**Hand-over: sealed electric rod actuator**

I visited a group of ceramic tile plants. They run their own lines and pay for every repair. They need a sealed electric rod actuator, a motor-driven rod that lifts, shifts, presses and clamps among abrasive dust, under hoses. With similar customers we expect 3,000 a year.

**What it must do**
- Stroke 200 mm; push and pull 452 N; rod speed 100 mm/s.
- Lift 29 kg vertically. The load runs on the line's own guides, so only thrust reaches the rod.
- Hold that load when power fails.
- Return to a position within 0.05 mm. The rod may twist 1 degree each way at most.
- Three full strokes a minute, two shifts a day.
- Allow position switches to be added along the stroke later.

**Where it goes**
- At most 400 mm long with the rod in, 75 mm wide and 155 mm high, fittings included, cables and hoses not. At most 3 kg.
- Bolts on by its front or rear face, with four M5 threads on a 34 mm square round the rod axis, or by its underside, with M5 threads in two rows 29 mm apart, 20 and 62 mm behind the front face. The rod axis is 24 mm above that base.
- The load screws on with an M8 stud.
- IP65, in halls of up to 40 °C.
- 24 V DC, 53 W at most. The controller stays in a cabinet and is not part of this job.

**Repairs**
Their fitters want to change whatever wears or burns out with hand tools, while the actuator stays bolted to the line.

**Price**
A middle-priced product. A stopped line costs them more than a few parts, but they do compare offers.

**Our side**
We have a general machine shop with sheet-metal work, welding and assembly, and the usual suppliers of castings, forgings, profiles, plastics, rubber, gears, springs, coatings and electronics.

**Design reasoning**

## What 29 kg and 53 W ask for

The hanging load weighs 29 × 9.81 = 284 N. Starting it upward at 3 m/s² takes 29 × 12.8 = 371 N, and I allow 40 N for seal drag. Rated thrust is 452 N. I size the thrust path for a 540 N peak, both ways.

Two targets collide. Lifting 29 kg at 100 mm/s takes (284 + 40) × 0.1 = 32 W at the rod, or 40 W at the motor shaft with a screw efficiency of 0.8. After 3 W for brake and encoder, the supply leaves 50 W, and a small motor doesn't turn 81% of that into work. Full load and full speed will therefore not come together.

## Where the motor can go, and what it turns

| Choice | Taken | Rejected |
|---|---|---|
| Motor position | above the body, 46.5 mm over the screw | in line: 14.5 + 314.5 + 115 mm of motor cover = 444 mm, limit 400; beside: 46.5 + 22 + 21 for the bare motor = 89.5 mm, limit 75 |
| Screw | ball screw, 3 mm lead | sliding screw at 0.3 efficiency: 452 × 3 / (2π × 0.3) = 0.72 N m; 6 mm lead: 0.54 N m; the motor holds 0.45 |
| Stopping rod twist | round rod, two keys inside | flatted rod: a round scraper can't seal it |
| Thrust bearings | in a holder screwed into the body | in the belt housing: thrust would cross a casting that has to come off for repairs |

## Thrust path

A 20 mm tube carries the load. Its thinnest section is at the M18 x 1 threads: π/4 × (19.9² − 18²) = 57 mm², so 540 N gives 10 MPa. The tube screws onto a piston, and the piston onto the ball nut. The screw's root is about 8.4 mm across and its free length at full stroke about 212 mm. Pinned at both ends it buckles near 11 kN.

A connecting shaft joins the screw to a back-to-back pair of angular contact bearings, 8 x 22 x 7. In push the screw's shoulder bears on this shaft. In pull, retaining compound and a 2 mm spring pin carry the load; the pin alone has two sections of 2 mm², so 540 / 4 = 135 MPa.

The holder is tightened to 15 N m on M36 x 1. That clamps it with about 15 / (0.2 × 0.036) = 2 kN, well above the thrust.

Two acetal keys in the piston run in keyways 6.1 mm wide. With 0.05 mm a side at 16 mm radius, the rod twists about 0.2 degrees. The keys also guide the piston, and at full stroke they are still 42 mm behind the front bush. That is enough only because the brief keeps side load off the rod.

Urethane bumpers lie 2 mm beyond the stroke at each end.

## Motor, belt and brake

Rated thrust needs 452 × 3 / (2π × 0.8) = 0.27 N m, or 0.29 with seal drag. Lifting at 3 m/s² needs 0.31 N m: 0.225 for load and rod, 0.024 for the seals and 0.063 for the turning parts. A NEMA 17 stepper of 0.45 N m holding torque should give 0.32 N m up to 35 mm/s, and 0.14 N m at 100 mm/s. Both are estimates to be tested.

Two 18-tooth 3GT pulleys drive 1:1. Their pitch radius is 8.6 mm, so the belt pulls 0.32 / 0.0086 = 37 N at the peak, of 120 N allowed. The motor slides 1 mm on two guide pins to tension the belt.

A ball screw runs backward under load: 284 × 3 / 2π = 0.14 N m before friction. The power-off brake on the motor's tail holds 0.32 N m. Behind it sits an encoder; 800 counts a turn would resolve 3 / 800 = 0.004 mm.

The brake needs its full 5 W only to open. Left on that, it would bring motor, brake and encoder to 24 × 2 + 5 + 0.5 = 53.5 W, 0.5 W over the limit. So the controller first puts current on the motor, or the load would fall as the brake opens. Standing still, the motor only heats its windings and takes well under 48 W. The controller then opens the brake on 24 V and, before the motor turns, lowers it to a steady 17 V, which takes 5 × (17 / 24)² = 2.5 W. The instructions, which are still to be written, must demand this setting.

## Keeping water out of a case that breathes

Each stroke changes the inside volume by π/4 × 20² × 200 = 63 cm³. A closed case would suck dirty water past the rod seal, so an M5 elbow takes a 4 mm tube to a dry place. At the nose sit a scraper, a greased felt ring and an O-ring. The five joints between body, belt housing, rear plate, motor adapter and covers close metal to metal, and each squeezes a 2 mm foam gasket to 1.3 mm.

Two 5 mm cables leave through one gland on the motor cover. Neither moves with the rod. They plug into the encoder board, which faces the end cover.

## Pieces and processes at 3,000 a year

| Pieces | Material | Process, and what it asks |
|---|---|---|
| Body, motor cover | aluminium 6063-T6 | extruded, then machined; feet, ears and switch grooves must run full length |
| Rod cover, piston, bearing holder, bearing stopper, magnet hub | aluminium 6061-T6 | turned; thread reliefs on piston and holder |
| Rod | stainless steel 304 | drawn tube, threaded, ground, hard-chromed |
| Socket, wear ring holder | stainless steel 303 | turned |
| Connecting shaft | free-cutting steel 11SMnPb30 | turned, nickel-plated |
| Bush | phosphor bronze | turned |
| Belt housing, rear plate | aluminium A380 | die-cast; draft, and milled sealing faces |
| Motor adapter; end cover | aluminium 6061-T6; 5052-H32 | laser-cut, then milled |
| Keys, wear ring; bumpers | acetal; TPU | moulded; draft on the acetal pieces |
| Gaskets; felt ring | foam; felt | die-cut; flat shapes |
| Encoder board | FR4 | etched and assembled |

Bought: motor, brake, ball screw, bearings, pulleys, belt, scraper, O-rings, magnets, gland, vent, label, connectors and fasteners.

## Building it, and repairing it on the line

The screw, bearings, piston and rod are built as one spindle, which slides into the body from the rear and is screwed home. The rod cover passes over the rod from the front and a retaining ring holds it. The belt housing follows, then the finished motor unit, the belt and the rear plate.

Repairs run the other way. Four M3 screws free the rear plate and show the belt. Four more free the motor with its cover. With the end cover off, both cables unplug. The rod end is 19.8 mm across, so the rod cover slides off over it with the seals and bush once the load is unscrewed and the retaining ring is out.

## Check against the brief

| Target | Verdict |
|---|---|
| Stroke 200 mm | met, with 2 mm spare at each end |
| 452 N | not shown: it takes 0.29 N m, and the 0.32 estimated up to about 35 mm/s is only 9% more; the motor's torque is to be measured before release, and a stronger motor fitted if it falls short |
| Lift 29 kg | met by calculation up to about 35 mm/s with a gentle start: (284 + 40) × 3 / (2π × 0.8) = 0.19 N m of 0.32; a start at 3 m/s² takes 0.31, too close to promise, so the controller must start slower if the motor gives less; to be tested |
| 100 mm/s | about 15 kg by calculation, to be tested; missed with 29 kg or 452 N, and 53 W leaves no cheap cure: is 35 mm/s enough there, at 200 / 35 = 6 s a stroke? |
| Hold on power failure | met while the belt is whole, 0.32 against 0.14 N m; if the belt breaks, the load falls, so the instructions packed with each actuator must demand a catch on the line's guides, or a guard that keeps people from under the load; the drop while the brake closes, estimated at 3 mm, to be tested |
| Return within 0.05 mm | to be tested |
| Twist 1 degree | met at nominal sizes, 0.2; wear to be tested |
| Three strokes a minute, two shifts | the rate is met even at 35 mm/s, where out and back take 2 × 6 = 12 s of 20; life and motor heat to be tested |
| Later switches | grooves and piston magnet provided; switching to be tested |
| 400 x 75 x 155 mm | met: 355.5 x 67 x 139 |
| 3 kg | met by estimate, 2.4 kg |
| Mounting threads, axis height, M8 | met: four M5 on a 34 mm square at front and rear; M5 below in rows 29 mm apart, 20 and 62 mm behind the front face; axis 24 mm up; M8 thread 13 mm deep in the rod end |
| IP65 | to be tested; depends on the vent tube ending somewhere dry |
| 40 °C | to be tested; connectors are rated 105 °C |
| 24 V, 53 W | met by calculation with the brake held open on 17 V: 24 × 2 + 2.5 on the motor and brake lines, and 0.5 W for the encoder at 5 V, make 51 W; that the brake stays open on 2.5 W is to be tested |
| Repair in place | met on foot mounting, with the load propped before the belt comes off and about 330 mm free behind to draw out the spindle; the same on front mounting if the line's plate leaves the 38 mm nose bore open; missed on rear mounting, where the lid is the mount: may the actuator come off the line for repairs there? |
| Middle price | not costed |

Trade-offs I accept:
- There is no belt tensioner, so a fitter needs a pull gauge.
- The piston has no guide ring besides its keys.
- Only a press fit holds the bush against sliding rearward.
- The piston wall under each key is 1 mm, backed by the nut.

To the buyer: your controller must lower the brake's supply to 17 V once the brake is open, and your line needs the catch or guard. We won't release the actuator until the brake has stayed open on 17 V in tests, because 53 W is the limit, nor without instructions that demand the catch or guard, because a falling load can injure someone.

design.py (build123d, millimetres) builds the pieces and their assembly, and ends with product, the parts list, where each made piece names the folder of its shop programs. Its other words: bodies: what moves as one, the first standing still; joins: how the copies of a body hold; joints: a tree, each at 0 in the pose drawn; stops: copies that meet at the end of a range; couples: gears, screws, belts and cables; cables: drawn only; order: each copy with the way it comes from, and how far; show: about six seconds of the product at work; stands: false if it is held, hung or bolted down; mounted: what a wall, door or bench holds; yearly: how many are made in a year; spec: the ratings, loads, sizes and flows of such a product; drives: what moves each axis; tools: tool points with their payload; unit: two parts of one bought reducer or screw; tolerances: datums, sizes and fits that matter, by piece. Part 1 of 2:

FILE: design.py
"""Sealed electric rod actuator, size 25: a stepper motor on top drives a ball screw through a toothed belt.

Pieces on an axis are built along their own Z, which points to the rear of the product; their Y is up.
A turned profile lists (diameter, z) or (diameter, z, chamfer): rearward along the outside, then back along the inside.
"""
import math
from functools import cache

from build123d import *


# ---- Axes
STROKE, OVERTRAVEL, LEAD = 200, 2, 3
AXIS_Z, CENTRES = 24, 46.5
MOTOR_Z = AXIS_Z + CENTRES
THRUST, PEAK_THRUST, SPEED, PAYLOAD = 452, 540, 100, 29  # N, N, mm/s, kg lifted
EDGE, LEAD_IN = 0.3, 0.5
PITCH = {3: 0.5, 5: 0.8, 8: 1.25}  # coarse threads
FINE = 1  # pitch of the M8, M18, M24 and M36 threads inside; these and all screws take locking sealant
CLEAR = {3: 3.4, 5: 5.5}
# Every sealed joint closes on metal, and squeezes its self-adhesive sponge gasket by 0.7 (35%), of which the sheet's tolerance may take 0.25
GASKET_T, GASKET_GAP, GASKET_PLAY, GASKET_WEB = 2, 1.3, 0.1, 3.1
PIN_D, PIN_DRILL_D, PIN_SLIP_D, PAST_REAMER = 2, 1.9, 2.05, 0.6
LOCATOR_L, LOCATOR_DEPTH = 8, 4.5  # the pins that clock housing, plate and motor
LOCATOR_ROOM = LOCATOR_L - LOCATOR_DEPTH + 0.5
GUIDE_D = 2.5  # the motor's guide pins (m6) end in slots that are open to the belt, so only their press fit holds them
GUIDE_SEAT_D, GUIDE_SLOT_W = GUIDE_D - 0.02, GUIDE_D + 0.05
REAMER_DRILL = {PIN_D: PIN_DRILL_D, GUIDE_SEAT_D: GUIDE_D - 0.1}

# ---- Body
BODY_L, BODY_W, BODY_TOP = STROKE + 114.5, 44, 21.5
BOLT_SQUARE, EAR_R, EAR_BLEND = 34, 4.5, 1.5  # mounting faces, front and rear: four M5
FOOT_IN, FOOT_OUT, FOOT_BEVEL = 10.5, 18.5, 3
SWITCH_D, SWITCH_AT = 4.2, (20.6, -11)  # round groove for an auto switch
FLUTE_D, FLUTE_AT = 2, (22, -15)
BORE_D, KEYWAY_W, KEYWAY_R, KEYWAY_CORNER = 31, 6.1, 17, 0.4  # the keyways are broached in line with both seats
FRONT_SEAT_D, FRONT_SEAT_L = 38, 24.5
CLIP_GROOVE_D, CLIP_GROOVE_W, CLIP_T, ROD_COVER_X = 40, 1.6, 1.5, 4  # DIN 472, bore 38
SEAL_LEAD_L, SEAL_LEAD_ANGLE, SEAL_LEAD_BLEND = 1.5, 20, 2  # lead-in for the rod cover's O-ring to ISO 3601-2, rounded into the seat
SEAL_LEADS = (0, ROD_COVER_X)  # one at the mouth, and one behind the retaining ring's groove, into which the O-ring springs on its way
SEAL_MOUTH_D = FRONT_SEAT_D + 2 * SEAL_LEAD_L * math.tan(math.radians(SEAL_LEAD_ANGLE))
END_BREAK = 0.25  # round the outline of both end faces
REAR_SEAT_D, REAR_SEAT_L, REAR_PILOT_L, REAR_THREAD = 36.5, 20.5, 10, 36  # the bearing holder screws in against the seat's floor
RELIEF_W, RELIEF = 1.5, 1.5  # width of a thread relief, and what it takes off the diameter
FRONT_TAP, REAR_TAP, FOOT_TAP = 8, 11, 6.5
BODY_LOCATOR = (12.6, -19.6)
FOOT_SPAN, FOOT_HOLES = 29, (20, 62, BODY_L - 19.5)
DOWEL_D, DOWEL_DEPTH, DOWEL_X, DOWEL_SLOT_X, DOWEL_SLOT_L = 4, 4, 41, BODY_L - 40, 5
VENT_X, VENT_SPOT_D, VENT_SPOT = BODY_L - 24.5, 9, 0.5
BOLTS = [(i * BOLT_SQUARE / 2, j * BOLT_SQUARE / 2) for i, j in ((1, 1), (-1, 1), (-1, -1), (1, -1))]
BODY_FRONT = [(FRONT_SEAT_D, 0), (FRONT_SEAT_D, FRONT_SEAT_L),
              (BORE_D + 2 * LEAD_IN, FRONT_SEAT_L), (BORE_D - 2 * EDGE, FRONT_SEAT_L + LEAD_IN + EDGE)]
BODY_REAR = [(REAR_SEAT_D + 2 * EDGE, BODY_L), (REAR_SEAT_D, BODY_L - EDGE), (REAR_SEAT_D, BODY_L - REAR_PILOT_L),
             (REAR_THREAD, BODY_L - REAR_PILOT_L), (REAR_THREAD, BODY_L - REAR_SEAT_L),
             (BORE_D + 2 * LEAD_IN, BODY_L - REAR_SEAT_L), (BORE_D - 2 * EDGE, BODY_L - REAR_SEAT_L - LEAD_IN - EDGE)]
CLIP_GROOVE = (CLIP_GROOVE_D, ROD_COVER_X - CLIP_GROOVE_W, CLIP_GROOVE_W)  # a groove is (diameter, z, width)
BODY_RELIEF = (REAR_THREAD + 0.4, BODY_L - REAR_SEAT_L, RELIEF_W)

# ---- Rod cover and its seals
ROD_D, ROD_BORE, ROD_THREAD = 20, 17, 18  # cold-drawn tube of 310 MPa yield or more
ROD_PLAY = 0.1  # the chrome takes 0.02 of it, and the bush closes by 0.035 when it is pressed in
SLIP, PRESS = 0.04, 0.05
ROD_COVER_L, ROD_COVER_BORE = 22, 21
SCRAPER_D, SCRAPER_SEAT, SCRAPER_T = 26, 6, 4.5
FELT_D, FELT_T, FELT_Z = 28, 3, 7
BUSH_D, BUSH_L, BUSH_Z = 23, 10, 11
ORING_BORE, ORING_CORD, ORING_Z = 34, 2, 4.3
ORING_GROOVE = (FRONT_SEAT_D - 3.2, ORING_Z - 1.35, 2.7)
FELT_GROOVE = (FELT_D, FELT_Z, FELT_T)
ROD_COVER = [(FRONT_SEAT_D - SLIP, 0, EDGE), (FRONT_SEAT_D - SLIP, FRONT_SEAT_L - ROD_COVER_X, LEAD_IN),
             (BORE_D - 0.5, FRONT_SEAT_L - ROD_COVER_X), (BORE_D - 0.5, ROD_COVER_L, EDGE),
             (BUSH_D, ROD_COVER_L, LEAD_IN), (BUSH_D, BUSH_Z), (ROD_COVER_BORE, BUSH_Z),
             (ROD_COVER_BORE, SCRAPER_SEAT), (SCRAPER_D, SCRAPER_SEAT), (SCRAPER_D, 0, LEAD_IN)]
BUSH = [(BUSH_D + PRESS, 0, LEAD_IN), (BUSH_D + PRESS, BUSH_L, EDGE), (ROD_D, BUSH_L, LEAD_IN), (ROD_D, 0, EDGE)]

# ---- Rod, socket and piston
SOCKET_OUT, SOCKET_L = 14.5, 12.5
SOCKET_AF, SOCKET_FLAT_L, SOCKET_TAP = 17, 8, 8  # for a 17 mm spanner and an M8 stud
SOCKET_SPIGOT, SOCKET_TAP_L, ROD_TAP_L = 7, 13, 12
BUMPER_D, BUMPER_T = 29, 2
ROD_X = SOCKET_L - SOCKET_OUT
PISTON_X = ROD_COVER_X + ROD_COVER_L + BUMPER_T + STROKE + OVERTRAVEL
ROD_L = PISTON_X - ROD_X
PISTON_D, PISTON_L, PISTON_SPIGOT, PISTON_BORE = 30, 53, 10, 11
BREATHER_Z = 10  # a cross hole lets the air in the rod pass the nut
NUT_D, NUT_L, NUT_NOSE, NUT_Z, NUT_SCREW_Z = 24, 30, 8, 30, 33.5
NUT_AF, NUT_FLAT_L = 22, 6  # spanner flats, which stand out behind the piston
KEY_W, KEY_L, KEY_FLOOR, KEY_Z = 6, 14, 13, 44.5  # the keys guide the piston; at full stroke they are still 42 behind the bush
KEY_PRESS, KEY_TOP_PLAY, KEY_WALL, KEY_MOUTH = 0.08, 0.1, 1.5, 14.4  # the pockets grip them, up to a lead-in at this radius
KEY_PARTING = 1.8  # between the pocket's grip and the keyway's flanks, so that neither flash nor gate touches anything
KEY_H = KEYWAY_R - KEY_TOP_PLAY - KEY_FLOOR
MAGNET_GROOVE = (24, 22, 4)
ROD = [(ROD_D - ROD_PLAY, 0, 0.2), (ROD_D - ROD_PLAY, ROD_L, 0.2), (ROD_THREAD, ROD_L, 0.2), (ROD_THREAD, ROD_L - ROD_TAP_L),
       (ROD_BORE, ROD_L - ROD_TAP_L), (ROD_BORE, ROD_TAP_L), (ROD_THREAD, ROD_TAP_L), (ROD_THREAD, 0, 0.2)]
SOCKET = [(ROD_D - 0.2, 0, 1.2), (ROD_D - 0.2, SOCKET_L, 0.2), (ROD_THREAD, SOCKET_L),
          (ROD_THREAD, SOCKET_L + SOCKET_SPIGOT, 0.7), (0, SOCKET_L + SOCKET_SPIGOT), (0, 0)]
SOCKET_RELIEF = (ROD_THREAD - RELIEF, SOCKET_L, RELIEF_W)
PISTON_TAP_Z = NUT_Z - NUT_NOSE - 1.5
PISTON = [(ROD_THREAD, -PISTON_SPIGOT, 0.7), (ROD_THREAD, 0), (PISTON_D, 0, LEAD_IN), (PISTON_D, PISTON_L, EDGE),
          (NUT_D, PISTON_L, EDGE), (NUT_D, NUT_Z), (ROD_THREAD, NUT_Z, EDGE), (ROD_THREAD, PISTON_TAP_Z),
          (ROD_THREAD - FINE, PISTON_TAP_Z), (ROD_THREAD - FINE, PISTON_TAP_Z - 2.5), (PISTON_BORE, PISTON_TAP_Z - 2.5),
          (PISTON_BORE, -PISTON_SPIGOT)]
PISTON_RELIEF = (ROD_THREAD - RELIEF, -RELIEF_W, RELIEF_W)

# ---- Ball screw and its tip
SCREW_D, SCREW_X, TIP_D, TIP_L = 10, 8.5, 8, 8
TRACK_D, TRACK_BALL = 10.3, 1.9
SCREW_AF, SCREW_FLAT_Z, SCREW_FLAT_L = 8, 10, 7  # flats that hold the screw against its lock nut; the ball nut never comes this far
WEAR_D, WEAR_FLANGE_D, WEAR_SLIT, WEAR_DRAFT = ROD_BORE - 0.3, 16, 1.5, 0.5
WEAR_GROOVE = (14, 1.5, 5)
WEAR_L = WEAR_GROOVE[2] - 0.2
WEAR_HOLDER = [(WEAR_FLANGE_D, 0, EDGE), (WEAR_FLANGE_D, TIP_L, EDGE), (TIP_D - 0.03, TIP_L, EDGE), (TIP_D - 0.03, 0)]

# ---- Fixed end of the screw
BEARING_BORE, BEARING_D, BEARING_W = 8, 22, 7
BALLS, BALL_D, BALL_CIRCLE = 10, 3.5, 15
HOLDER_X, BEARING_Z = BODY_L - REAR_SEAT_L, 8
BEARING_X = HOLDER_X + BEARING_Z
HOLDER_L, HOLDER_PILOT, HOLDER_THREAD, HOLDER_BORE = 28, 32, 24, 18.5
STOPPER_Z = BEARING_Z + 2 * BEARING_W
STOPPER_L, STOPPER_SLOT_W, STOPPER_SLOT = HOLDER_L - STOPPER_Z, 2.5, 1.2
HOLDER_SHOULDER, HOLDER_NOSE = REAR_SEAT_L - 0.2, REAR_SEAT_L - REAR_PILOT_L + 0.5  # both steps stand clear of housing and body
HOLDER_AF, HOLDER_FLAT_L = 30, 4  # spanner flats
HOLDER = [(ROD_D, -1, EDGE), (ROD_D, 0), (REAR_THREAD, 0, 0.7), (REAR_THREAD, HOLDER_NOSE), (REAR_SEAT_D - SLIP, HOLDER_NOSE + LEAD_IN),
          (REAR_SEAT_D - SLIP, HOLDER_SHOULDER, 0.2), (HOLDER_PILOT - SLIP, HOLDER_SHOULDER),
          (HOLDER_PILOT - SLIP, HOLDER_L, LEAD_IN), (HOLDER_THREAD, HOLDER_L, EDGE),
          (HOLDER_THREAD, STOPPER_Z - 0.5), (BEARING_D, STOPPER_Z - 0.5, EDGE), (BEARING_D, BEARING_Z), (HOLDER_BORE, BEARING_Z),
          (HOLDER_BORE, 2), (15, 2), (15, -1)]
HOLDER_NOSE_RELIEF = (REAR_THREAD - RELIEF, HOLDER_NOSE - RELIEF_W, RELIEF_W)
HOLDER_RELIEF = (HOLDER_THREAD + 0.4, STOPPER_Z - 0.5, RELIEF_W)
STOPPER = [(HOLDER_THREAD, 0, 1), (HOLDER_THREAD, STOPPER_L, 0.7), (HOLDER_BORE, STOPPER_L, EDGE), (HOLDER_BORE, 0)]
SHAFT_D, SHAFT_FLAT = 5, 2
HEAD_D, HEAD_L, PIN_L, PIN_Z = 13, 9.5, 12, -6
SHAFT_BORE, SPIGOT_L = 6, 6.5
SPIGOT_D, SHAFT_BORE_L, SHAFT_DRILL = SHAFT_BORE - 0.03, SPIGOT_L + 0.4, SHAFT_BORE - 0.2  # a slip fit, so that the pin's holes can be turned into line

# ---- Belt drive, 3GT
TEETH, BELT_PITCH, BELT_W, BELT_BACK, PITCH_LINE = 18, 3, 6, 1.27, 0.381
TOOTH_H, TOOTH_R, GROOVE_R, TIP_R = 1.14, 0.85, 0.9, 0.3
BELT_L = round(TEETH * BELT_PITCH + 2 * CENTRES)
PULLEY_D = TEETH * BELT_PITCH / math.pi - 2 * PITCH_LINE
PULLEY_W, HUB_D, HUB_L, FLANGE_D, FLANGE_T = 7, 14, 6, 20.5, 1
PULLEY_X, PULLEY_SCREW_Z = BODY_L + 9.5, PULLEY_W + (FLANGE_T + HUB_L) / 2
SHAFT_SHOULDER = PULLEY_X - FLANGE_T - BEARING_X
SHAFT_END, SHAFT_FLAT_L = SHAFT_SHOULDER + FLANGE_T + PULLEY_W + HUB_L, 7
SHAFT = [(HEAD_D, -HEAD_L, EDGE), (HEAD_D, 0, EDGE), (BEARING_BORE, 0), (BEARING_BORE, SHAFT_SHOULDER, 0.7),
         (SHAFT_D - 0.02, SHAFT_SHOULDER), (SHAFT_D - 0.02, SHAFT_END, EDGE), (0, SHAFT_END), (0, -HEAD_L)]
SHAFT_RELIEF = (BEARING_BORE - RELIEF, 2 * BEARING_W - 1, RELIEF_W)

# ---- Belt housing and rear plate
BOX_W, BOX_H, BOX_R = 46, 92, 5
BOX_WALL, BOX_BLEND, PLATE_RECESS, PLATE_LAND = 3.2, 1.6, 3, 2.2  # the plate's gasket lies on a land round the room, inside all screws
HOUSING_X, HOUSING_L, BOSS_L, LAND_Z = BODY_L, 20.5, 8, 4
PAD_Z = LAND_Z + GASKET_GAP
BOSS_W, BOSS_TOP = 43.8, 21.4
DRAFT_OUT, DRAFT_IN = 1.5, 3  # the sides lean for the die
COLUMN_R, BOLT_SEAT, BOLT_HEAD_D = 6.2, 10, 9
BODY_GASKET_D = 41  # its recess lies inside the bolts, so that the boss seats on the body under them
MOTOR_HOLE_D, MOTOR_SLIDE, LAND_W, LAND_R = 24, 1, 37, 3  # the motor's adapter is clamped on a raised land, and slides to tension the belt
MOTOR_CLAMPS = [(i * 13.5, j * 10) for i, j in ((1, 1), (-1, 1), (-1, -1), (1, -1))]
MOTOR_GUIDES = [(i * 6, i * 15) for i in (1, -1)]  # two pins of the adapter run in slots of the land
PLATE_X, PLATE_T = HOUSING_X + HOUSING_L, 6
PLATE_SCREWS = [(i * 19.7, y) for y in (0, CENTRES) for i in (1, -1)]
NOTCH_W, NOTCH_DEPTH = 7.5, 3.3
PLATE_BOSS_R, PIN_BOSS_R, PLATE_TAP = 5.7, 4, 6.5
PLATE_LOCATORS = [(9, CENTRES / 2 + i * (BOX_H / 2 - 3)) for i in (1, -1)]  # both to one side, so that the plate fits one way up only

# ---- Motor, brake and encoder
MOTOR_W, MOTOR_L, MOTOR_SQUARE, MOTOR_PILOT, MOTOR_TAP = 42, 48, 31, 22, 4.5  # NEMA 17
MOTOR_CORNER, MOTOR_SHAFT, MOTOR_TAIL, MOTOR_SCREW_L, MOTOR_WASHER_T = 4, 20, 29, 10, 1.2
MOTOR_BOLTS = [(i * MOTOR_SQUARE / 2, j * MOTOR_SQUARE / 2) for i, j in ((1, 1), (-1, 1), (-1, -1), (1, -1))]
BRAKE_D, BRAKE_L, BRAKE_FLANGE, BRAKE_PILOT = 37, 23, 3, 16
SENSOR_MAGNET_D, SENSOR_MAGNET_T, MAGNET_HUB_D, MAGNET_HUB_GRIP = 6, 2.5, 12, 5
MAGNET_HUB_L = MAGNET_HUB_GRIP + SENSOR_MAGNET_T + 1
MAGNET_HUB = [(MAGNET_HUB_D, 0, EDGE), (MAGNET_HUB_D, MAGNET_HUB_L, EDGE), (SHAFT_D, MAGNET_HUB_L, EDGE), (SHAFT_D, SENSOR_MAGNET_T),
              (SENSOR_MAGNET_D + 0.1, SENSOR_MAGNET_T), (SENSOR_MAGNET_D + 0.1, 0, EDGE)]
MAGNET_HUB_SCREW_Z = MAGNET_HUB_L - MAGNET_HUB_GRIP / 2
SPACER_AF, SPACER_L, SPACER_STUD, SPACER_TAP = 5, 32, 6, 7  # the spacers hold the brake, so that the board comes off alone
BOARD_T, BOARD_R, BOARD_HOLE = 1.6, 7, 3.2
# Connectors: pitch, rows, what the socket is wider than its row, its thickness and length, and how far the plug stands out.
SERIES = {"Nano-Fit": (2.5, 2, 3.4, 6, 8.5, 8), "Pico-Lock": (2, 1, 6, 2, 7.6, 3.5)}
HEADERS = {"J1": ("Nano-Fit", 10, 10, -7.5), "J2": ("Nano-Fit", 8, -10, -7.5), "J3": ("Pico-Lock", 6, 0, 11), "J4": ("Pico-Lock", 2, -11, 0)}  # series, poles, x, y on the board
PICO_BACK, LATCH_W, LATCH_T, LATCH_GAP, BARB = 3.4, 4, 0.8, 0.8, 0.5
LEAD_D, SIGNAL_D, LEAD_R, MOTOR_LEAD_Z, BRAKE_LEAD_Z = 1.3, 1, 23, -47, -17

# ---- Motor cover
COVER_W, COVER_H, COVER_L, COVER_R, COVER_SCREW_INSET = 57.6, 56.8, 115, 2, 3.8
COVER_Z = AXIS_Z + BODY_TOP + MOTOR_SLIDE / 2 + 0.2 + COVER_H / 2
COVER_TOP = COVER_Z + COVER_H / 2
ADAPTER_T, END_COVER_T = 6.35, 3.04  # with their spigots; the stock gauges next to 6 and 3
COVER_WALL, COVER_CORNER, COVER_BLEND, COVER_TAP = 2.8, 8.4, 3, 9  # the screws go into solid corners, outside the gaskets
COVER_LAND, COVER_SPIGOT, COVER_FIT = 2, 1, 0.05  # each plate enters a rebate of the cover, and presses the gasket on its floor
COVER_REBATE = COVER_SPIGOT + GASKET_GAP
COVER_BOLTS = [(i * (COVER_W / 2 - COVER_SCREW_INSET), j * (COVER_H / 2 - COVER_SCREW_INSET)) for i, j in ((1, 1), (-1, 1), (-1, -1), (1, -1))]
ADAPTER_HEAD_D, MOTOR_SEAT, COVER_SEAT = 6, 2.5, 3  # the sunk screws that hold motor and cover on the adapter
MOTOR_X = HOUSING_X + LAND_Z - ADAPTER_T
COVER_X = MOTOR_X + COVER_SPIGOT - COVER_L
END_COVER_X = COVER_X + COVER_SPIGOT - END_COVER_T
BRAKE_X = MOTOR_X - MOTOR_L
MAGNET_HUB_X = BRAKE_X - MOTOR_TAIL + MAGNET_HUB_GRIP - MAGNET_HUB_L
BOARD_X = BRAKE_X - BRAKE_FLANGE - SPACER_L - BOARD_T
SEAL_WASHER_T, COVER_SCREW_L = 0.8, 10

# ---- Gland, vent and label
GLAND_X, GLAND_D, GLAND_H, GLAND_THREAD, GLAND_HOLE = END_COVER_X + 24, 38, 34, 25, 25.3  # its thread, M25 x 1.5
GLAND_SPIGOT = 8
GLAND_TURN, INSERT_D, INSERT_Z, INSERT_R, INSERT_TURN, CABLE_D = 15, 22, 22, 5, 25, 5
VENT_OUT, VENT_D, VENT_UP, VENT_TUBE = 11.5, 9.5, 15, 4  # push-in fitting for 4 mm tube
LABEL_X, LABEL_L, LABEL_H, LABEL_Y, LABEL_T = 141.5, 26, 14, 2, 0.15

BELOW, ABOVE = (Align.CENTER, Align.CENTER, Align.MAX), (Align.CENTER, Align.CENTER, Align.MIN)
FORWARD = Rot(0, 180, 0)


# ---------------------------------------------------------------- Sketches and features that several pieces share
def chamfered(profile):
    """The corners of a closed turned profile, with its chamfers cut."""
    corners = []
    for k, (d, z, *chamfer) in enumerate(profile):
        for d1, z1, *_ in (profile[k - 1], profile[(k + 1) % len(profile)]) if chamfer else ():
            share = chamfer[0] / math.hypot((d1 - d) / 2, z1 - z)
            corners.append((d + (d1 - d) * share, z + (z1 - z) * share))
        if not chamfer:
            corners.append((d, z))
    return corners


def half_section(profile):
    with BuildSketch(Plane.XZ) as section:
        with BuildLine():
            Polyline([(d / 2, z) for d, z in chamfered(profile)], close=True)
        make_face()
    return section.sketch


def groove_section(groove, mouth):
    d, z, width = groove
    return half_section([(d, z), (d, z + width), (mouth, z + width), (mouth, z)])


def drill_point(d):
    return d / 2 / math.tan(math.radians(70))


def drill_depth(size, depth):
    """How deep the full diameter of the tap drill goes under a blind thread."""
    return round(depth + 2 * PITCH[size], 1)


def tap_drill(size):
    return round(size - PITCH[size] + 0.01, 1)


@cache
def tapped_hole(size, depth):
    """A blind tapped hole that runs from the origin toward -Z."""
    core, drilled = tap_drill(size), drill_depth(size, depth)
    with BuildPart() as hole:
        revolve(half_section([(size, 0), (size, -depth), (core, -depth), (core, -drilled), (0, -drilled - drill_point(core)), (0, 0)]), Axis.Z)
    return hole.part


@cache
def pin_hole(d, depth):
    """A blind hole for a locating pin, from the origin toward -Z; one that grips the pin is drilled deeper than it is reamed."""
    core, drilled = (REAMER_DRILL[d], depth + PAST_REAMER) if d in REAMER_DRILL else (d, depth)
    with BuildPart() as hole:
        revolve(half_section([(core, 0), (core, -drilled), (0, -drilled - drill_point(core)), (0, 0)]), Axis.Z)
        revolve(half_section([(d + 2 * EDGE, 0), (d, -EDGE), (d, -depth), (0, -depth), (0, 0)]), Axis.Z)
    return hole.part


def radial(angle, r, z):
    """A plane on the round face at radius r, which looks outward."""
    way = Vector(1, 0, 0).rotate(Axis.Z, angle)
    return Plane(way * r + Vector(0, 0, z), x_dir=(0, 0, 1), z_dir=way)


def spanner_flats(across, z, length):
    """What two flats take away, from z rearward."""
    with BuildPart() as cut:
        with Locations((0, 0, z)), GridLocations(2 * across, 0, 2, 1):
            Box(across, across, length, align=ABOVE)
    return cut.part


def grown(sketch, amount):
    with BuildSketch() as outline:
        add(sketch)
        offset(amount=amount)
    return outline.sketch


def corners_near(sketch, points, within=1.5):
    return [v for v in sketch.vertices() if any(math.hypot(abs(v.X) - x, v.Y - y) < within for x, y in points)]


# ---------------------------------------------------------------- Body
@cache
def body_outline():
    half, ear = BODY_W / 2, BOLT_SQUARE / 2
    with BuildSketch() as outline:
        Circle(half)
        with Locations(BOLTS[:2]):
            Circle(EAR_R)
        for side in (1, -1):
            with BuildLine():
                Polyline([(side * x, y) for x, y in [
                    (half, 0), (half, FLUTE_AT[1]), (ear + EAR_R, FLUTE_AT[1]), (ear + EAR_R, FOOT_BEVEL - AXIS_Z),
                    (FOOT_OUT, -AXIS_Z), (FOOT_IN, -AXIS_Z), (FOOT_IN, 0)]], close=True)
            make_face()
        with Locations((0, BODY_TOP)):
            Rectangle(ear, 1, align=(Align.CENTER, Align.MIN), mode=Mode.SUBTRACT)
        fillet(corners_near(outline, [(12.5, 18), (18, 12.5), (FOOT_IN, -19.3)]), EAR_BLEND)
        fillet(corners_near(outline, [(FOOT_IN, -AXIS_Z), (FOOT_OUT, -AXIS_Z), (ear + EAR_R, FOOT_BEVEL - AXIS_Z)]), 1)
        for d, (x, y) in ((SWITCH_D, SWITCH_AT), (FLUTE_D, FLUTE_AT)):
            with Locations((x, y), (-x, y)):
                Circle(d / 2, mode=Mode.SUBTRACT)
        fillet(corners_near(outline, [(half, SWITCH_AT[1] + 1.6), (half, SWITCH_AT[1] - 1.6)], 0.5), 0.3)
    return outline.sketch


def body_section(stock=0.0):
    with BuildSketch() as section:
        add(body_outline())
        Circle(BORE_D / 2, mode=Mode.SUBTRACT)
        RectangleRounded(KEYWAY_W - 2 * stock, 2 * (KEYWAY_R - stock), KEYWAY_CORNER, mode=Mode.SUBTRACT)
    return section.sketch


def seal_lead_in(z):
    """The half section of a cone that begins at z and is rounded into the front seat."""
    seat, corner = FRONT_SEAT_D / 2, z + SEAL_LEAD_L
    with BuildSketch(Plane.XZ) as section:
        with BuildLine():
            wall = FilletPolyline((SEAL_MOUTH_D / 2, z), (seat, corner), (seat, corner + LEAD_IN), radius=SEAL_LEAD_BLEND)
            Polyline(wall @ 1, (0, corner + LEAD_IN), (0, z), wall @ 0)
        make_face()
    return section.sketch


def make_body():
    with BuildPart() as body:
        extrude(body_section(), BODY_L)
        chamfer([edge for end in body.faces().filter_by(Axis.Z) for edge in end.outer_wire().edges()], END_BREAK)
        for seat in (BODY_FRONT, BODY_REAR):
            revolve(half_section([*seat, (0, seat[-1][1]), (0, seat[0][1])]), Axis.Z, mode=Mode.SUBTRACT)
        for groove in (CLIP_GROOVE, BODY_RELIEF):
            revolve(groove_section(groove, BORE_D), Axis.Z, mode=Mode.SUBTRACT)
        for z in SEAL_LEADS:
            revolve(seal_lead_in(z), Axis.Z, mode=Mode.SUBTRACT)
        for face, depth in ((Plane.XY.reverse(), FRONT_TAP), (Plane.XY.offset(BODY_L), REAR_TAP)):
            with Locations(face), Locations(BOLTS):
                add(tapped_hole(5, depth), mode=Mode.SUBTRACT)
        with Locations((*BODY_LOCATOR, BODY_L)):
            add(pin_hole(PIN_D, LOCATOR_DEPTH), mode=Mode.SUBTRACT)
        underside = Plane.XZ.offset(AXIS_Z)
        with Locations(underside):
            with Locations([(side * FOOT_SPAN / 2, z) for z in FOOT_HOLES for side in (1, -1)]):
                add(tapped_hole(5, FOOT_TAP), mode=Mode.SUBTRACT)
        with BuildSketch(underside):
            with Locations((FOOT_SPAN / 2, DOWEL_X)):
                Circle(DOWEL_D / 2)
            with Locations((FOOT_SPAN / 2, DOWEL_SLOT_X)):
                SlotOverall(DOWEL_SLOT_L, DOWEL_D, rotation=90)
        extrude(amount=-DOWEL_DEPTH, mode=Mode.SUBTRACT)
        with Locations(radial(180, BODY_W / 2, VENT_X)):
            CounterBoreHole(5 / 2, VENT_SPOT_D / 2, VENT_SPOT, depth=8)
    return body.part


# ---------------------------------------------------------------- Rod cover
def make_rod_cover():
    with BuildPart() as cover:
        revolve(half_section(ROD_COVER), Axis.Z)
        revolve(groove_section(ORING_GROOVE, FRONT_SEAT_D), Axis.Z, mode=Mode.SUBTRACT)
        revolve(groove_section(FELT_GROOVE, ROD_D), Axis.Z, mode=Mode.SUBTRACT)
    return cover.part


def make_bush():
    with BuildPart() as bush:
        revolve(half_section(BUSH), Axis.Z)
    return bush.part


def make_felt_ring():
    with BuildPart() as ring:
        with BuildSketch():
            Circle(FELT_D / 2)
            Circle((ROD_D - 0.8) / 2, mode=Mode.SUBTRACT)
        extrude(amount=FELT_T)
    return ring.part


def make_scraper():
    front, case = SCRAPER_SEAT - SCRAPER_T, SCRAPER_D + 2 * PRESS
    with BuildPart() as scraper:
        revolve(half_section([(ROD_D + 1, 0.2), (ROD_D + 3, front + 0.7), (SCRAPER_D - 2, front + 0.7), (SCRAPER_D - 2, front), (case, front),
                              (case, SCRAPER_SEAT, EDGE), (ROD_COVER_BORE, SCRAPER_SEAT), (ROD_COVER_BORE, front + 1), (ROD_D - 0.5, 0.8), (ROD_D - 0.5, 0.2)]), Axis.Z)
    return scraper.part


def make_retaining_ring():
    lug_r, lug_at, lug_angle, gap = 2.8, 16.2, 21, 6
    with BuildPart() as ring:
        with BuildSketch():
            Circle(CLIP_GROOVE_D / 2)
            with Locations((0, -0.9)):
                Circle(17, mode=Mode.SUBTRACT)
            with PolarLocations(lug_at, 2, 270 - lug_angle, 2 * lug_angle, endpoint=True):
                Circle(lug_r)
                Circle(1.25, mode=Mode.SUBTRACT)
            Rectangle(gap, CLIP_GROOVE_D, align=(Align.CENTER, Align.MAX), mode=Mode.SUBTRACT)
        extrude(amount=CLIP_T)
    return ring.part


def make_o_ring(bore, cord):
    with BuildPart() as ring:
        Torus((bore + cord) / 2, cord / 2)
    return ring.part


# ---------------------------------------------------------------- Rod and piston
def make_rod():
    with BuildPart() as rod:
        revolve(half_section(ROD), Axis.Z)
    return rod.part


def make_socket():
    with BuildPart() as socket:
        revolve(half_section(SOCKET), Axis.Z)
        revolve(groove_section(SOCKET_RELIEF, ROD_D), Axis.Z, mode=Mode.SUBTRACT)
        for plane in (Plane.XZ, Plane.YZ):  # four flats, which run out at 45 degrees
            with BuildSketch(plane):
                with Locations((SOCKET_AF / 2, 0)):
                    Polygon((0, 0), (2, 0), (2, SOCKET_FLAT_L + 2), (0, SOCKET_FLAT_L), align=None)
                mirror(about=Plane.YZ)
            extrude(amount=ROD_D / 2, both=True, mode=Mode.SUBTRACT)
        with Locations(Plane.XY.reverse()):
            add(tapped_hole(SOCKET_TAP, SOCKET_TAP_L), mode=Mode.SUBTRACT)
            CounterSinkHole(1, SOCKET_TAP / 2 + LEAD_IN, depth=SOCKET_TAP_L, counter_sink_angle=90)
    return socket.part


def key_pocket():
    with BuildSketch() as pocket:
        SlotOverall(KEY_L - KEY_PRESS, KEY_W - KEY_PRESS)
    return pocket.sketch


def make_piston():
    with BuildPart() as piston:
        revolve(half_section(PISTON), Axis.Z)
        for groove in (PISTON_RELIEF, MAGNET_GROOVE):
            revolve(groove_section(groove, PISTON_D + 1), Axis.Z, mode=Mode.SUBTRACT)
        for r, taper in ((KEY_FLOOR, 0), (KEY_MOUTH, -45)):
            with BuildSketch(radial(90, r, KEY_Z), radial(270, r, KEY_Z)):
                add(key_pocket())
            extrude(amount=PISTON_D / 2 + EDGE - r, taper=taper, mode=Mode.SUBTRACT)
        with Locations(radial(90, PISTON_D / 2, NUT_SCREW_Z)):
            Hole(3 / 2, depth=5)
        with Locations(radial(90, PISTON_D / 2, BREATHER_Z)):
            Hole(tap_drill(3) / 2, depth=PISTON_D / 2)
    return piston.part


def make_rotation_stopper():
    with BuildPart() as key:  # straight where the pocket grips it, drafted above the parting line
        with BuildSketch(Plane.XY.offset(KEY_PARTING)) as outline:
            SlotOverall(KEY_L, KEY_W)
        extrude(amount=KEY_H - KEY_PARTING, taper=0.5)
        extrude(outline.sketch, -KEY_PARTING)
        fillet(key.edges().group_by(Axis.Z)[-1], LEAD_IN)
        with BuildSketch():
            SlotOverall(KEY_L - 2 * KEY_WALL, KEY_W - 2 * KEY_WALL)
        extrude(amount=KEY_H - KEY_WALL, taper=1, mode=Mode.SUBTRACT)
    return key.part


def make_bumper():
    with BuildPart() as bumper:
        with BuildSketch():
            Circle(BUMPER_D / 2)
            Circle(ROD_D / 2, mode=Mode.SUBTRACT)
        extrude(amount=BUMPER_T)
    return bumper.part


def make_magnet_ring():
    d, z, width = MAGNET_GROOVE
    with BuildPart() as ring:
        revolve(groove_section((d, z + 0.05, width - 0.1), PISTON_D - 1), Axis.Z)
        Box(PISTON_D, 0.5, PISTON_L, align=(Align.MIN, Align.CENTER, Align.MIN), mode=Mode.SUBTRACT)
    return ring.part


# ---------------------------------------------------------------- Ball screw
def make_ball_screw():
    length, pin = BEARING_X - HEAD_L - SCREW_X, BEARING_X + PIN_Z - SCREW_X
    with BuildPart() as turn:  # one turn of the ball track
        with BuildLine():
            path = Helix(LEAD, LEAD, TRACK_D / 2)
        with BuildSketch(Plane(path @ 0, z_dir=path % 0)):
            Circle(TRACK_BALL / 2)
        sweep(is_frenet=True)
    with BuildPart() as screw:
        revolve(half_section([(TIP_D, 0, EDGE), (TIP_D, TIP_L), (SCREW_D, TIP_L, EDGE), (SCREW_D, length, EDGE), (SPIGOT_D, length),
                              (SPIGOT_D, length + SPIGOT_L, EDGE), (0, length + SPIGOT_L), (0, 0)]), Axis.Z)
        add(spanner_flats(SCREW_AF, SCREW_FLAT_Z, SCREW_FLAT_L), mode=Mode.SUBTRACT)
        with Locations([(0, 0, z) for z in range(SCREW_FLAT_Z + SCREW_FLAT_L + 2, int(length) - LEAD, LEAD)]):
            add(turn.part, mode=Mode.SUBTRACT)
        with Locations(radial(90, SPIGOT_D / 2, pin)):
            Hole(PIN_D / 2, depth=SPIGOT_D)
    return screw.part


def make_ball_nut():
    with BuildPart() as nut:
        revolve(half_section([(ROD_THREAD, -NUT_NOSE, 0.7), (ROD_THREAD, 0), (NUT_D - SLIP, 0, LEAD_IN), (NUT_D - SLIP, NUT_L, EDGE), (15, NUT_L),
                              (15, NUT_L - 0.5), (SCREW_D + SLIP, NUT_L - 0.5), (SCREW_D + SLIP, -NUT_NOSE)]), Axis.Z)
        revolve(groove_section(PISTON_RELIEF, ROD_D), Axis.Z, mode=Mode.SUBTRACT)
        add(spanner_flats(NUT_AF, NUT_L - NUT_FLAT_L, NUT_FLAT_L), mode=Mode.SUBTRACT)
        with BuildSketch(*[radial(120 * k, NUT_D / 2 - 1, 8 + 5 * k) for k in range(3)]):
            SlotOverall(9, 4, rotation=50)  # the ball returns
        extrude(amount=1, mode=Mode.SUBTRACT)
    return nut.part


def make_wear_ring_holder():
    with BuildPart() as holder:
        revolve(half_section(WEAR_HOLDER), Axis.Z)
        revolve(groove_section(WEAR_GROOVE, ROD_D), Axis.Z, mode=Mode.SUBTRACT)
    return holder.part


def make_wear_ring():
    bore, lean = WEAR_GROOVE[0], 2 * WEAR_L * math.tan(math.radians(WEAR_DRAFT))
    with BuildPart() as ring:  # outside and slit draw from the cavity, the bore from the core
        revolve(half_section([(WEAR_D, 0), (WEAR_D - lean, WEAR_L), (bore, WEAR_L), (bore + lean, 0)]), Axis.Z)
        with BuildSketch(Plane.XZ):
            Polygon((-WEAR_SLIT / 2, 0), (WEAR_SLIT / 2, 0), ((WEAR_SLIT + lean) / 2, WEAR_L), (-(WEAR_SLIT + lean) / 2, WEAR_L), align=None)
        extrude(amount=-WEAR_D, mode=Mode.SUBTRACT)
    return ring.part


def make_connecting_shaft():
    reamed, drilled = SHAFT_BORE_L - HEAD_L, SHAFT_BORE_L + PAST_REAMER - HEAD_L
    with BuildPart() as shaft:
        revolve(half_section(SHAFT), Axis.Z)
        revolve(groove_section(SHAFT_RELIEF, HEAD_D), Axis.Z, mode=Mode.SUBTRACT)
        revolve(half_section([(SHAFT_BORE + 2 * EDGE, -HEAD_L), (SHAFT_BORE, EDGE - HEAD_L), (SHAFT_BORE, reamed), (SHAFT_DRILL, reamed), (SHAFT_DRILL, drilled),
                              (0, drilled + drill_point(SHAFT_DRILL)), (0, -HEAD_L)]), Axis.Z, mode=Mode.SUBTRACT)
        with Locations(radial(90, HEAD_D / 2, PIN_Z)):
            Hole(PIN_D / 2, depth=HEAD_D)
        with Locations(radial(90, SHAFT_FLAT, SHAFT_END)):
            Box(2 * SHAFT_FLAT_L, SHAFT_D, 1, align=ABOVE, mode=Mode.SUBTRACT)
    return shaft.part


def make_bearing_holder():
    with BuildPart() as holder:
        revolve(half_section(HOLDER), Axis.Z)
        revolve(groove_section(HOLDER_RELIEF, BEARING_D + 2 * EDGE), Axis.Z, mode=Mode.SUBTRACT)
        revolve(groove_section(HOLDER_NOSE_RELIEF, REAR_SEAT_D), Axis.Z, mode=Mode.SUBTRACT)
        add(spanner_flats(HOLDER_AF, HOLDER_L - HOLDER_FLAT_L, HOLDER_FLAT_L), mode=Mode.SUBTRACT)
    return holder.part


def make_bearing_stopper():
    with BuildPart() as stopper:
        revolve(half_section(STOPPER), Axis.Z)
        with Locations((0, 0, STOPPER_L)):
            Box(HOLDER_PILOT, STOPPER_SLOT_W, STOPPER_SLOT, align=BELOW, mode=Mode.SUBTRACT)
    return stopper.part


def make_bearing_inner():
    with BuildPart() as ring:
        revolve(half_section([(12.5, 0), (12.5, BEARING_W), (BEARING_BORE, BEARING_W, EDGE), (BEARING_BORE, 0, EDGE)]), Axis.Z)
        with Locations((0, 0, BEARING_W / 2)):
            Torus(BALL_CIRCLE / 2, BALL_D / 2 + 0.02, mode=Mode.SUBTRACT)
    return ring.part


def make_bearing_outer():
    with BuildPart() as ring:  # its high shoulder is at the rear; balls and cage are drawn in one with it
        revolve(half_section([(BEARING_D, 0, EDGE), (BEARING_D, BEARING_W, EDGE), (17, BEARING_W), (17, BEARING_W / 2), (18.2, BEARING_W / 2), (18.2, 0)]), Axis.Z)
        with Locations((0, 0, BEARING_W / 2)):
            Torus(BALL_CIRCLE / 2, BALL_D / 2 - 0.05, mode=Mode.SUBTRACT)
            with PolarLocations(BALL_CIRCLE / 2, BALLS, 180 / BALLS):
                Sphere(BALL_D / 2)
        revolve(groove_section((BALL_CIRCLE - 1.2, 1.2, BEARING_W - 2.4), BALL_CIRCLE + 1.2), Axis.Z)
    return ring.part


# ---------------------------------------------------------------- Belt drive
def make_pulley(flanged):
    with BuildPart() as pulley:
        with BuildSketch() as teeth:
            Circle(PULLEY_D / 2)
            with PolarLocations(PULLEY_D / 2 - TOOTH_H + GROOVE_R, TEETH, 180 / TEETH):
                Circle(GROOVE_R, mode=Mode.SUBTRACT)
            fillet([v for v in teeth.vertices() if math.hypot(v.X, v.Y) > PULLEY_D / 2 - 0.01 and abs(v.Y) > 0.01], TIP_R)
        extrude(amount=PULLEY_W)
        revolve(half_section([(HUB_D, PULLEY_W), (HUB_D, PULLEY_W + HUB_L, EDGE), (0, PULLEY_W + HUB_L), (0, PULLEY_W)]), Axis.Z)
        if flanged:
            with Locations((0, 0, -FLANGE_T), (0, 0, PULLEY_W)):
                Cylinder(FLANGE_D / 2, FLANGE_T, align=ABOVE)
        with Locations(Pos(0, 0, -FLANGE_T if flanged else 0) * FORWARD):
            CounterSinkHole(SHAFT_D / 2, SHAFT_D / 2 + EDGE, counter_sink_angle=90)
        with Locations(radial(90, HUB_D / 2, PULLEY_SCREW_Z), radial(0, HUB_D / 2, PULLEY_SCREW_Z)):
            Hole(3 / 2, depth=HUB_D / 2 - 1.5)
    return pulley.part


def make_belt():
    with BuildPart() as belt:
        with BuildSketch():
            with Locations((0, CENTRES / 2)):
                SlotCenterToCenter(CENTRES, PULLEY_D + 2 * BELT_BACK, rotation=90)
                SlotCenterToCenter(CENTRES, PULLEY_D, rotation=90, mode=Mode.SUBTRACT)
                with GridLocations(PULLEY_D - 2 * (TOOTH_H - TOOTH_R), BELT_PITCH, 2, 13):  # teeth on the free runs only
                    Circle(TOOTH_R)
        extrude(amount=BELT_W)
    return belt.part


# ---------------------------------------------------------------- Belt housing and rear plate
def box_outline(inset=0.0):
    with BuildSketch() as outline:
        with Locations((0, CENTRES / 2)):
            RectangleRounded(BOX_W - 2 * inset, BOX_H - 2 * inset, BOX_R - inset)
    return outline.sketch


@cache
def box_opening():
    """The room inside the rim, which passes round the bolt columns and the bosses of screws and pins."""
    with BuildSketch() as opening:
        add(box_outline(BOX_WALL))
        for places, r in ((BOLTS, COLUMN_R), (PLATE_SCREWS, PLATE_BOSS_R)):
            with Locations([(x + math.copysign(BOX_R / 2, x), y) for x, y in places]):
                SlotCenterToCenter(BOX_R, 2 * r, mode=Mode.SUBTRACT)
        for places, r in ((BOLTS[2:], COLUMN_R), (PLATE_LOCATORS, PIN_BOSS_R)):
            with Locations([(x, y + math.copysign(BOX_R / 2, y)) for x, y in places]):
                SlotCenterToCenter(BOX_R, 2 * r, rotation=90, mode=Mode.SUBTRACT)
        offset(amount=-BOX_BLEND)
        offset(amount=BOX_BLEND)
    return opening.sketch


def tapered(sketch, z0, z1, draft):
    """A prism of the sketch's size at z0, which narrows toward z1."""
    face = sketch.face().moved(Pos(0, 0, z0))
    face = face if face.normal_at().Z * (z1 - z0) > 0 else -face
    with BuildPart() as prism:
        extrude(face, abs(z1 - z0), taper=draft)
    return prism.part


def boss_outline(bottom, top, grow=0.0):
    with BuildSketch() as outline:
        with Locations((0, (top + bottom) / 2)):
            RectangleRounded(BOSS_W + 2 * grow, top - bottom + 2 * grow, EAR_R + grow)
    return outline.sketch


def land_outline(grow=0.0):
    with BuildSketch() as outline:
        RectangleRounded(LAND_W + 2 * grow, LAND_W + 2 * grow, LAND_R + grow)
    return outline.sketch


def housing_room(stock=0.0):
    grow = stock * math.tan(math.radians(DRAFT_IN))
    with BuildPart() as room:
        add(tapered(grown(box_opening(), grow), HOUSING_L + stock, BOSS_L, DRAFT_IN))
        fillet(room.edges().group_by(Axis.Z)[0], 0.8)
    return room.part


def housing_shell(stock=0.0):
    """The outside of the die casting, with stock on its three sealing faces."""
    slope = math.tan(math.radians(DRAFT_OUT))
    grow = BOSS_L * slope
    with BuildPart() as shell:
        add(tapered(box_outline(-stock * slope), HOUSING_L + stock, BOSS_L, DRAFT_OUT))
        add(tapered(boss_outline(-BOSS_W / 2, BOSS_TOP, grow), BOSS_L, -stock, DRAFT_OUT))
        add(tapered(boss_outline(0, CENTRES + BOSS_W / 2, grow), BOSS_L, PAD_Z - stock, DRAFT_OUT))
        with Locations((0, CENTRES)):
            add(tapered(land_outline(2 * stock), PAD_Z - stock, LAND_Z - stock, 20 if stock else 0))
        with Locations((0, CENTRES, LAND_Z - 1)):
            Cone(MOTOR_HOLE_D / 2 + 0.4, MOTOR_HOLE_D / 2, 6, align=ABOVE, mode=Mode.SUBTRACT)
    return shell.part


def make_belt_housing():
    with BuildPart() as housing:
        add(housing_shell())
        add(housing_room(), mode=Mode.SUBTRACT)
        revolve(half_section([(BODY_GASKET_D, 0), (BODY_GASKET_D, GASKET_GAP), (HOLDER_PILOT, GASKET_GAP, EDGE), (HOLDER_PILOT, BOSS_L + 1), (0, BOSS_L + 1), (0, 0)]),
                Axis.Z, mode=Mode.SUBTRACT)
        with Locations((0, 0, HOUSING_L)):
            with Locations(BOLTS):
                CounterBoreHole(CLEAR[5] / 2, BOLT_HEAD_D / 2, HOUSING_L - BOLT_SEAT)
            with Locations(PLATE_SCREWS):
                add(tapped_hole(3, PLATE_TAP), mode=Mode.SUBTRACT)
            with Locations(PLATE_LOCATORS):
                add(pin_hole(PIN_D, LOCATOR_DEPTH), mode=Mode.SUBTRACT)
        with Locations(Pos(*BODY_LOCATOR) * FORWARD):
            add(pin_hole(PIN_SLIP_D, LOCATOR_ROOM), mode=Mode.SUBTRACT)
        for places, width in ((MOTOR_CLAMPS, CLEAR[3]), (MOTOR_GUIDES, GUIDE_SLOT_W)):
            with BuildSketch(Plane.XY.offset(LAND_Z)):
                with Locations([(x, y + CENTRES) for x, y in places]):
                    SlotCenterToCenter(MOTOR_SLIDE, width, rotation=90)
            extrude(amount=BOSS_L + 0.5 - LAND_Z, mode=Mode.SUBTRACT)
        with BuildSketch(Plane.XY.offset(LAND_Z)):  # lead-ins for the guide pins
            with Locations([(x, y + CENTRES) for x, y in MOTOR_GUIDES]):
                SlotCenterToCenter(MOTOR_SLIDE, GUIDE_SLOT_W + 2 * LEAD_IN, rotation=90)
        extrude(amount=LEAD_IN + EDGE, taper=45, mode=Mode.SUBTRACT)
    return housing.part


def plate_room():
    with BuildPart() as room:
        add(tapered(box_opening(), 0, PLATE_RECESS, 2 * DRAFT_IN))
        fillet(room.edges().group_by(Axis.Z)[-1], 0.8)
    return room.part


def plate_shell():
    with BuildPart() as shell:
        add(tapered(box_outline(), 0, PLATE_T, DRAFT_IN))
        fillet(shell.edges().group_by(Axis.Z)[-1], 1)
        for x, y in PLATE_SCREWS:
            with BuildSketch(Plane.XY.offset(PLATE_T - NOTCH_DEPTH)):
                with Locations((x + math.copysign(BOX_R / 2, x), y)):
                    SlotCenterToCenter(BOX_R, NOTCH_W)
            extrude(amount=NOTCH_DEPTH, taper=-2 * DRAFT_IN, mode=Mode.SUBTRACT)
    return shell.part


def make_rear_plate():
    with BuildPart() as plate:
        add(plate_shell())
        add(plate_room(), mode=Mode.SUBTRACT)
        extrude(grown(box_opening(), PLATE_LAND), GASKET_GAP, dir=(0, 0, 1), mode=Mode.SUBTRACT)  # the gasket's rebate
        with Locations(BOLTS):
            Hole(5 / 2)
        with Locations(PLATE_SCREWS):
            Hole(CLEAR[3] / 2)
        with Locations([Pos(place) * FORWARD for place in PLATE_LOCATORS]):
            add(pin_hole(PIN_SLIP_D, LOCATOR_ROOM), mode=Mode.SUBTRACT)
    return plate.part


# ---------------------------------------------------------------- Gaskets, drawn at their free thickness
def make_body_gasket():
    with BuildPart() as gasket:
        with BuildSketch():
            Circle(BODY_GASKET_D / 2 - GASKET_PLAY)
            Circle(HOLDER_PILOT / 2 + EDGE, mode=Mode.SUBTRACT)
        extrude(amount=GASKET_T)
    return gasket.part


def make_adapter_gasket():
    with BuildPart() as gasket:
        with BuildSketch():
            RectangleRounded(BOSS_W - 2 * GASKET_PLAY, BOSS_W - 2 * GASKET_PLAY, EAR_R)
            add(land_outline(GASKET_PLAY), mode=Mode.SUBTRACT)
        extrude(amount=GASKET_T)
    return gasket.part


def make_plate_gasket():
    with BuildPart() as gasket:
        with BuildSketch():
            add(grown(box_opening(), PLATE_LAND - GASKET_PLAY))
            add(grown(box_opening(), PLATE_LAND - GASKET_PLAY - GASKET_WEB), mode=Mode.SUBTRACT)
        extrude(amount=GASKET_T, dir=(0, 0, 1))
    return gasket.part


def make_cover_gasket():
    with BuildPart() as gasket:
        with BuildSketch():
            add(cover_opening(COVER_LAND - GASKET_PLAY))
            add(cover_opening(-GASKET_PLAY), mode=Mode.SUBTRACT)
        extrude(amount=GASKET_T)
    return gasket.part


# ---------------------------------------------------------------- Motor cover
def cover_outline():
    with BuildSketch() as outline:
        RectangleRounded(COVER_W, COVER_H, COVER_R)
    return outline.sketch


def cover_opening(grow=0.0):
    with BuildSketch() as opening:
        Rectangle(COVER_W - 2 * COVER_WALL, COVER_H - 2 * COVER_WALL)
        chamfer(opening.vertices(), COVER_CORNER)
        fillet(opening.vertices(), COVER_BLEND)
        offset(amount=grow)
    return opening.sketch


def cover_section():
    with BuildSketch() as section:
        add(cover_outline())
        add(cover_opening(), mode=Mode.SUBTRACT)
    return section.sketch


def cover_spigot():
    """The spigot of a plate, from its shoulder at the origin toward +Z."""
    with BuildPart() as spigot:
        extrude(cover_opening(COVER_LAND - COVER_FIT), COVER_SPIGOT)
        chamfer(spigot.edges().group_by(Axis.Z)[-1], EDGE)
    return spigot.part


def make_motor_cover():
    with BuildPart() as cover:
        extrude(cover_section(), COVER_L)
        for end in (Plane.XY.reverse(), Plane.XY.offset(COVER_L)):
            with BuildSketch(end):
                add(cover_opening(COVER_LAND))
            extrude(amount=-COVER_REBATE, mode=Mode.SUBTRACT)
            with Locations(end), Locations(COVER_BOLTS):
                add(tapped_hole(3, COVER_TAP), mode=Mode.SUBTRACT)
        with Locations(radial(90, COVER_H / 2, GLAND_X - COVER_X)):
            Hole(GLAND_HOLE / 2, depth=COVER_WALL + 1)
    return cover.part

def make_end_cover():
    with BuildPart() as cover:
        extrude(cover_outline(), END_COVER_T - COVER_SPIGOT)
        with Locations((0, 0, END_COVER_T - COVER_SPIGOT)):
            add(cover_spigot())
        with Locations(COVER_BOLTS):
            Hole(CLEAR[3] / 2)
    return cover.part


def make_motor_adapter():
    with BuildPart() as adapter:
        with BuildSketch(Plane.XY.offset(COVER_SPIGOT)):
            add(cover_outline())
        extrude(amount=ADAPTER_T - COVER_SPIGOT)
        with Locations(Pos(0, 0, COVER_SPIGOT) * FORWARD):
            add(cover_spigot())
        with Locations((0, 0, ADAPTER_T)), Locations(COVER_BOLTS):
            CounterBoreHole(CLEAR[3] / 2, ADAPTER_HEAD_D / 2, ADAPTER_T - COVER_SEAT)
        with Locations(Pos(0, MOTOR_Z - COVER_Z) * FORWARD):
            CounterSinkHole(MOTOR_PILOT / 2, MOTOR_PILOT / 2 + LEAD_IN, counter_sink_angle=90)
        with Locations((0, MOTOR_Z - COVER_Z, ADAPTER_T)):
            with Locations(MOTOR_BOLTS):
                CounterBoreHole(CLEAR[3] / 2, ADAPTER_HEAD_D / 2, ADAPTER_T - MOTOR_SEAT)
            with Locations(MOTOR_CLAMPS):
                Hole(3 / 2)
            with Locations(MOTOR_GUIDES):
                add(pin_hole(GUIDE_SEAT_D, LOCATOR_DEPTH), mode=Mode.SUBTRACT)
    return adapter.part


# ---------------------------------------------------------------- Motor, brake and encoder
def motor_outline(corner):
    with BuildSketch() as outline:
        Rectangle(MOTOR_W, MOTOR_W)
        chamfer(outline.vertices(), corner)
    return outline.sketch


def make_motor_stator():
    bell = 9
    with BuildPart() as stator:
        for z, length, corner in ((0, bell, MOTOR_CORNER), (-bell, MOTOR_L - 2 * bell, MOTOR_CORNER + 1), (bell - MOTOR_L, bell, MOTOR_CORNER)):
            extrude(motor_outline(corner).moved(Pos(0, 0, z)), -length)
        Cylinder((MOTOR_PILOT - SLIP) / 2, 2, align=ABOVE)
        chamfer(stator.edges().group_by(Axis.Z)[-1], EDGE)
        with Locations((0, MOTOR_W / 2, MOTOR_LEAD_Z)):
            Box(14, 7, 6, align=ABOVE)  # the grommet of the leads
        with Locations((0, 0, -MOTOR_L / 2)):
            Cylinder(13.1, MOTOR_L - 2 * bell + 1, mode=Mode.SUBTRACT)
        with Locations((0, 0, -MOTOR_L)):
            Cylinder(BRAKE_PILOT / 2, 1.5, align=ABOVE, mode=Mode.SUBTRACT)
        Hole((SHAFT_D + 0.03) / 2)
        for face in (Plane.XY, Plane.XY.offset(-MOTOR_L).reverse()):
            with Locations(face), Locations(MOTOR_BOLTS):
                add(tapped_hole(3, MOTOR_TAP), mode=Mode.SUBTRACT)
    return stator.part


def make_motor_rotor():
    tail = -MOTOR_L - MOTOR_TAIL
    with BuildPart() as rotor:
        revolve(half_section([(SHAFT_D - 0.02, tail, EDGE), (SHAFT_D - 0.02, 8.6 - MOTOR_L), (26, 8.6 - MOTOR_L), (26, -8.6), (SHAFT_D - 0.02, -8.6),
                              (SHAFT_D - 0.02, MOTOR_SHAFT, EDGE), (0, MOTOR_SHAFT), (0, tail)]), Axis.Z)
        for z, length in ((MOTOR_SHAFT, MOTOR_SHAFT - 3), (tail, MOTOR_TAIL - 1)):
            with Locations(radial(90, SHAFT_FLAT, z)):
                Box(2 * length, SHAFT_D, 1, align=ABOVE, mode=Mode.SUBTRACT)
    return rotor.part


def make_brake():
    with BuildPart() as brake:
        extrude(motor_outline(MOTOR_CORNER), -BRAKE_FLANGE)
        Cylinder(BRAKE_D / 2, BRAKE_L, align=BELOW)
        Cylinder((BRAKE_PILOT - SLIP) / 2, 1.2, align=ABOVE)
        for end in (0, -1):
            chamfer(brake.edges().group_by(Axis.Z)[end], LEAD_IN)
        with Locations((2 - LEAD_R, 0, BRAKE_LEAD_Z)):
            Box(7, 6, 5, align=ABOVE)  # the grommet of the leads
        with Locations((0, 0, -BRAKE_FLANGE)):
            Cylinder(15, 2.2, align=BELOW, mode=Mode.SUBTRACT)
        Hole(5.5)
        with Locations(MOTOR_BOLTS):
            Hole(CLEAR[3] / 2)
    return brake.part


def make_brake_disc():
    with BuildPart() as disc:
        with Locations((0, 0, -BRAKE_FLANGE - 0.1)):
            Cylinder(14.5, 2, align=BELOW)
        with Locations((0, 0, -1.5)):
            Cylinder(5, 8, align=BELOW)
        with BuildSketch():
            Circle(SHAFT_D / 2)
            with Locations((0, SHAFT_FLAT + 0.01)):
                Rectangle(SHAFT_D, 1, align=(Align.CENTER, Align.MIN), mode=Mode.SUBTRACT)
        extrude(amount=-BRAKE_L, mode=Mode.SUBTRACT)
    return disc.part


def make_magnet_hub():
    with BuildPart() as hub:
        revolve(half_section(MAGNET_HUB), Axis.Z)
        with Locations(radial(90, MAGNET_HUB_D / 2, MAGNET_HUB_SCREW_Z)):
            Hole(3 / 2, depth=MAGNET_HUB_D / 2 - 1.5)
    return hub.part


def make_sensor_magnet():
    with BuildPart() as magnet:
        Cylinder(SENSOR_MAGNET_D / 2, SENSOR_MAGNET_T, align=ABOVE)
        chamfer(magnet.edges().filter_by(GeomType.CIRCLE), 0.2)
    return magnet.part


def make_board_spacer():
    with BuildPart() as spacer:
        with BuildSketch():
            RegularPolygon(SPACER_AF / 2, 6, major_radius=False)
        extrude(amount=SPACER_L)
        revolve(half_section([*shank(3, SPACER_STUD), (0, 0)]), Axis.Z)
        with Locations((0, 0, SPACER_L)):
            add(tapped_hole(3, SPACER_TAP), mode=Mode.SUBTRACT)
    return spacer.part


def make_encoder_board():
    with BuildPart() as board:
        with BuildSketch():
            RectangleRounded(MOTOR_W, MOTOR_W, BOARD_R)
            with Locations(MOTOR_BOLTS):
                Circle(BOARD_HOLE / 2, mode=Mode.SUBTRACT)
        extrude(amount=BOARD_T)
    return board.part


def connector_sizes(ref):
    """Width, thickness and length of a socket, and how far its plug stands out. Its mouth is at +Z, its latch at +Y."""
    series, poles, _, _ = HEADERS[ref]
    pitch, rows, margin, thick, length, out = SERIES[series]
    return (poles // rows - 1) * pitch + margin, thick, length, out


def plug_nose(ref, grip=0.0):
    """The part of a plug that enters its socket, with its polarising rib."""
    width, thick, length, _ = connector_sizes(ref)
    with BuildPart() as nose:
        with Locations((0, 0, length)):
            Box(width - 2.4 + grip, 0.7 * thick + grip, length - 2, align=BELOW)
        with Locations((width / 2 - 1.2, 0.1 * thick, length)):
            Box(1, 0.3 * thick, length - 2, align=BELOW)
    return nose.part


def make_header(ref):
    width, thick, length, _ = connector_sizes(ref)
    with BuildPart() as header:
        Box(width, thick, length, align=ABOVE)
        add(plug_nose(ref), mode=Mode.SUBTRACT)
        if HEADERS[ref][0] == "Nano-Fit":
            with BuildSketch(Plane.YZ):  # the latch's catch, with its ramp
                with Locations((thick / 2, length - 3)):
                    Polygon((0, 0), (LATCH_GAP - 0.1, 0), (0, 2.5), align=None)
            extrude(amount=LATCH_W / 2, both=True)
    return header.part
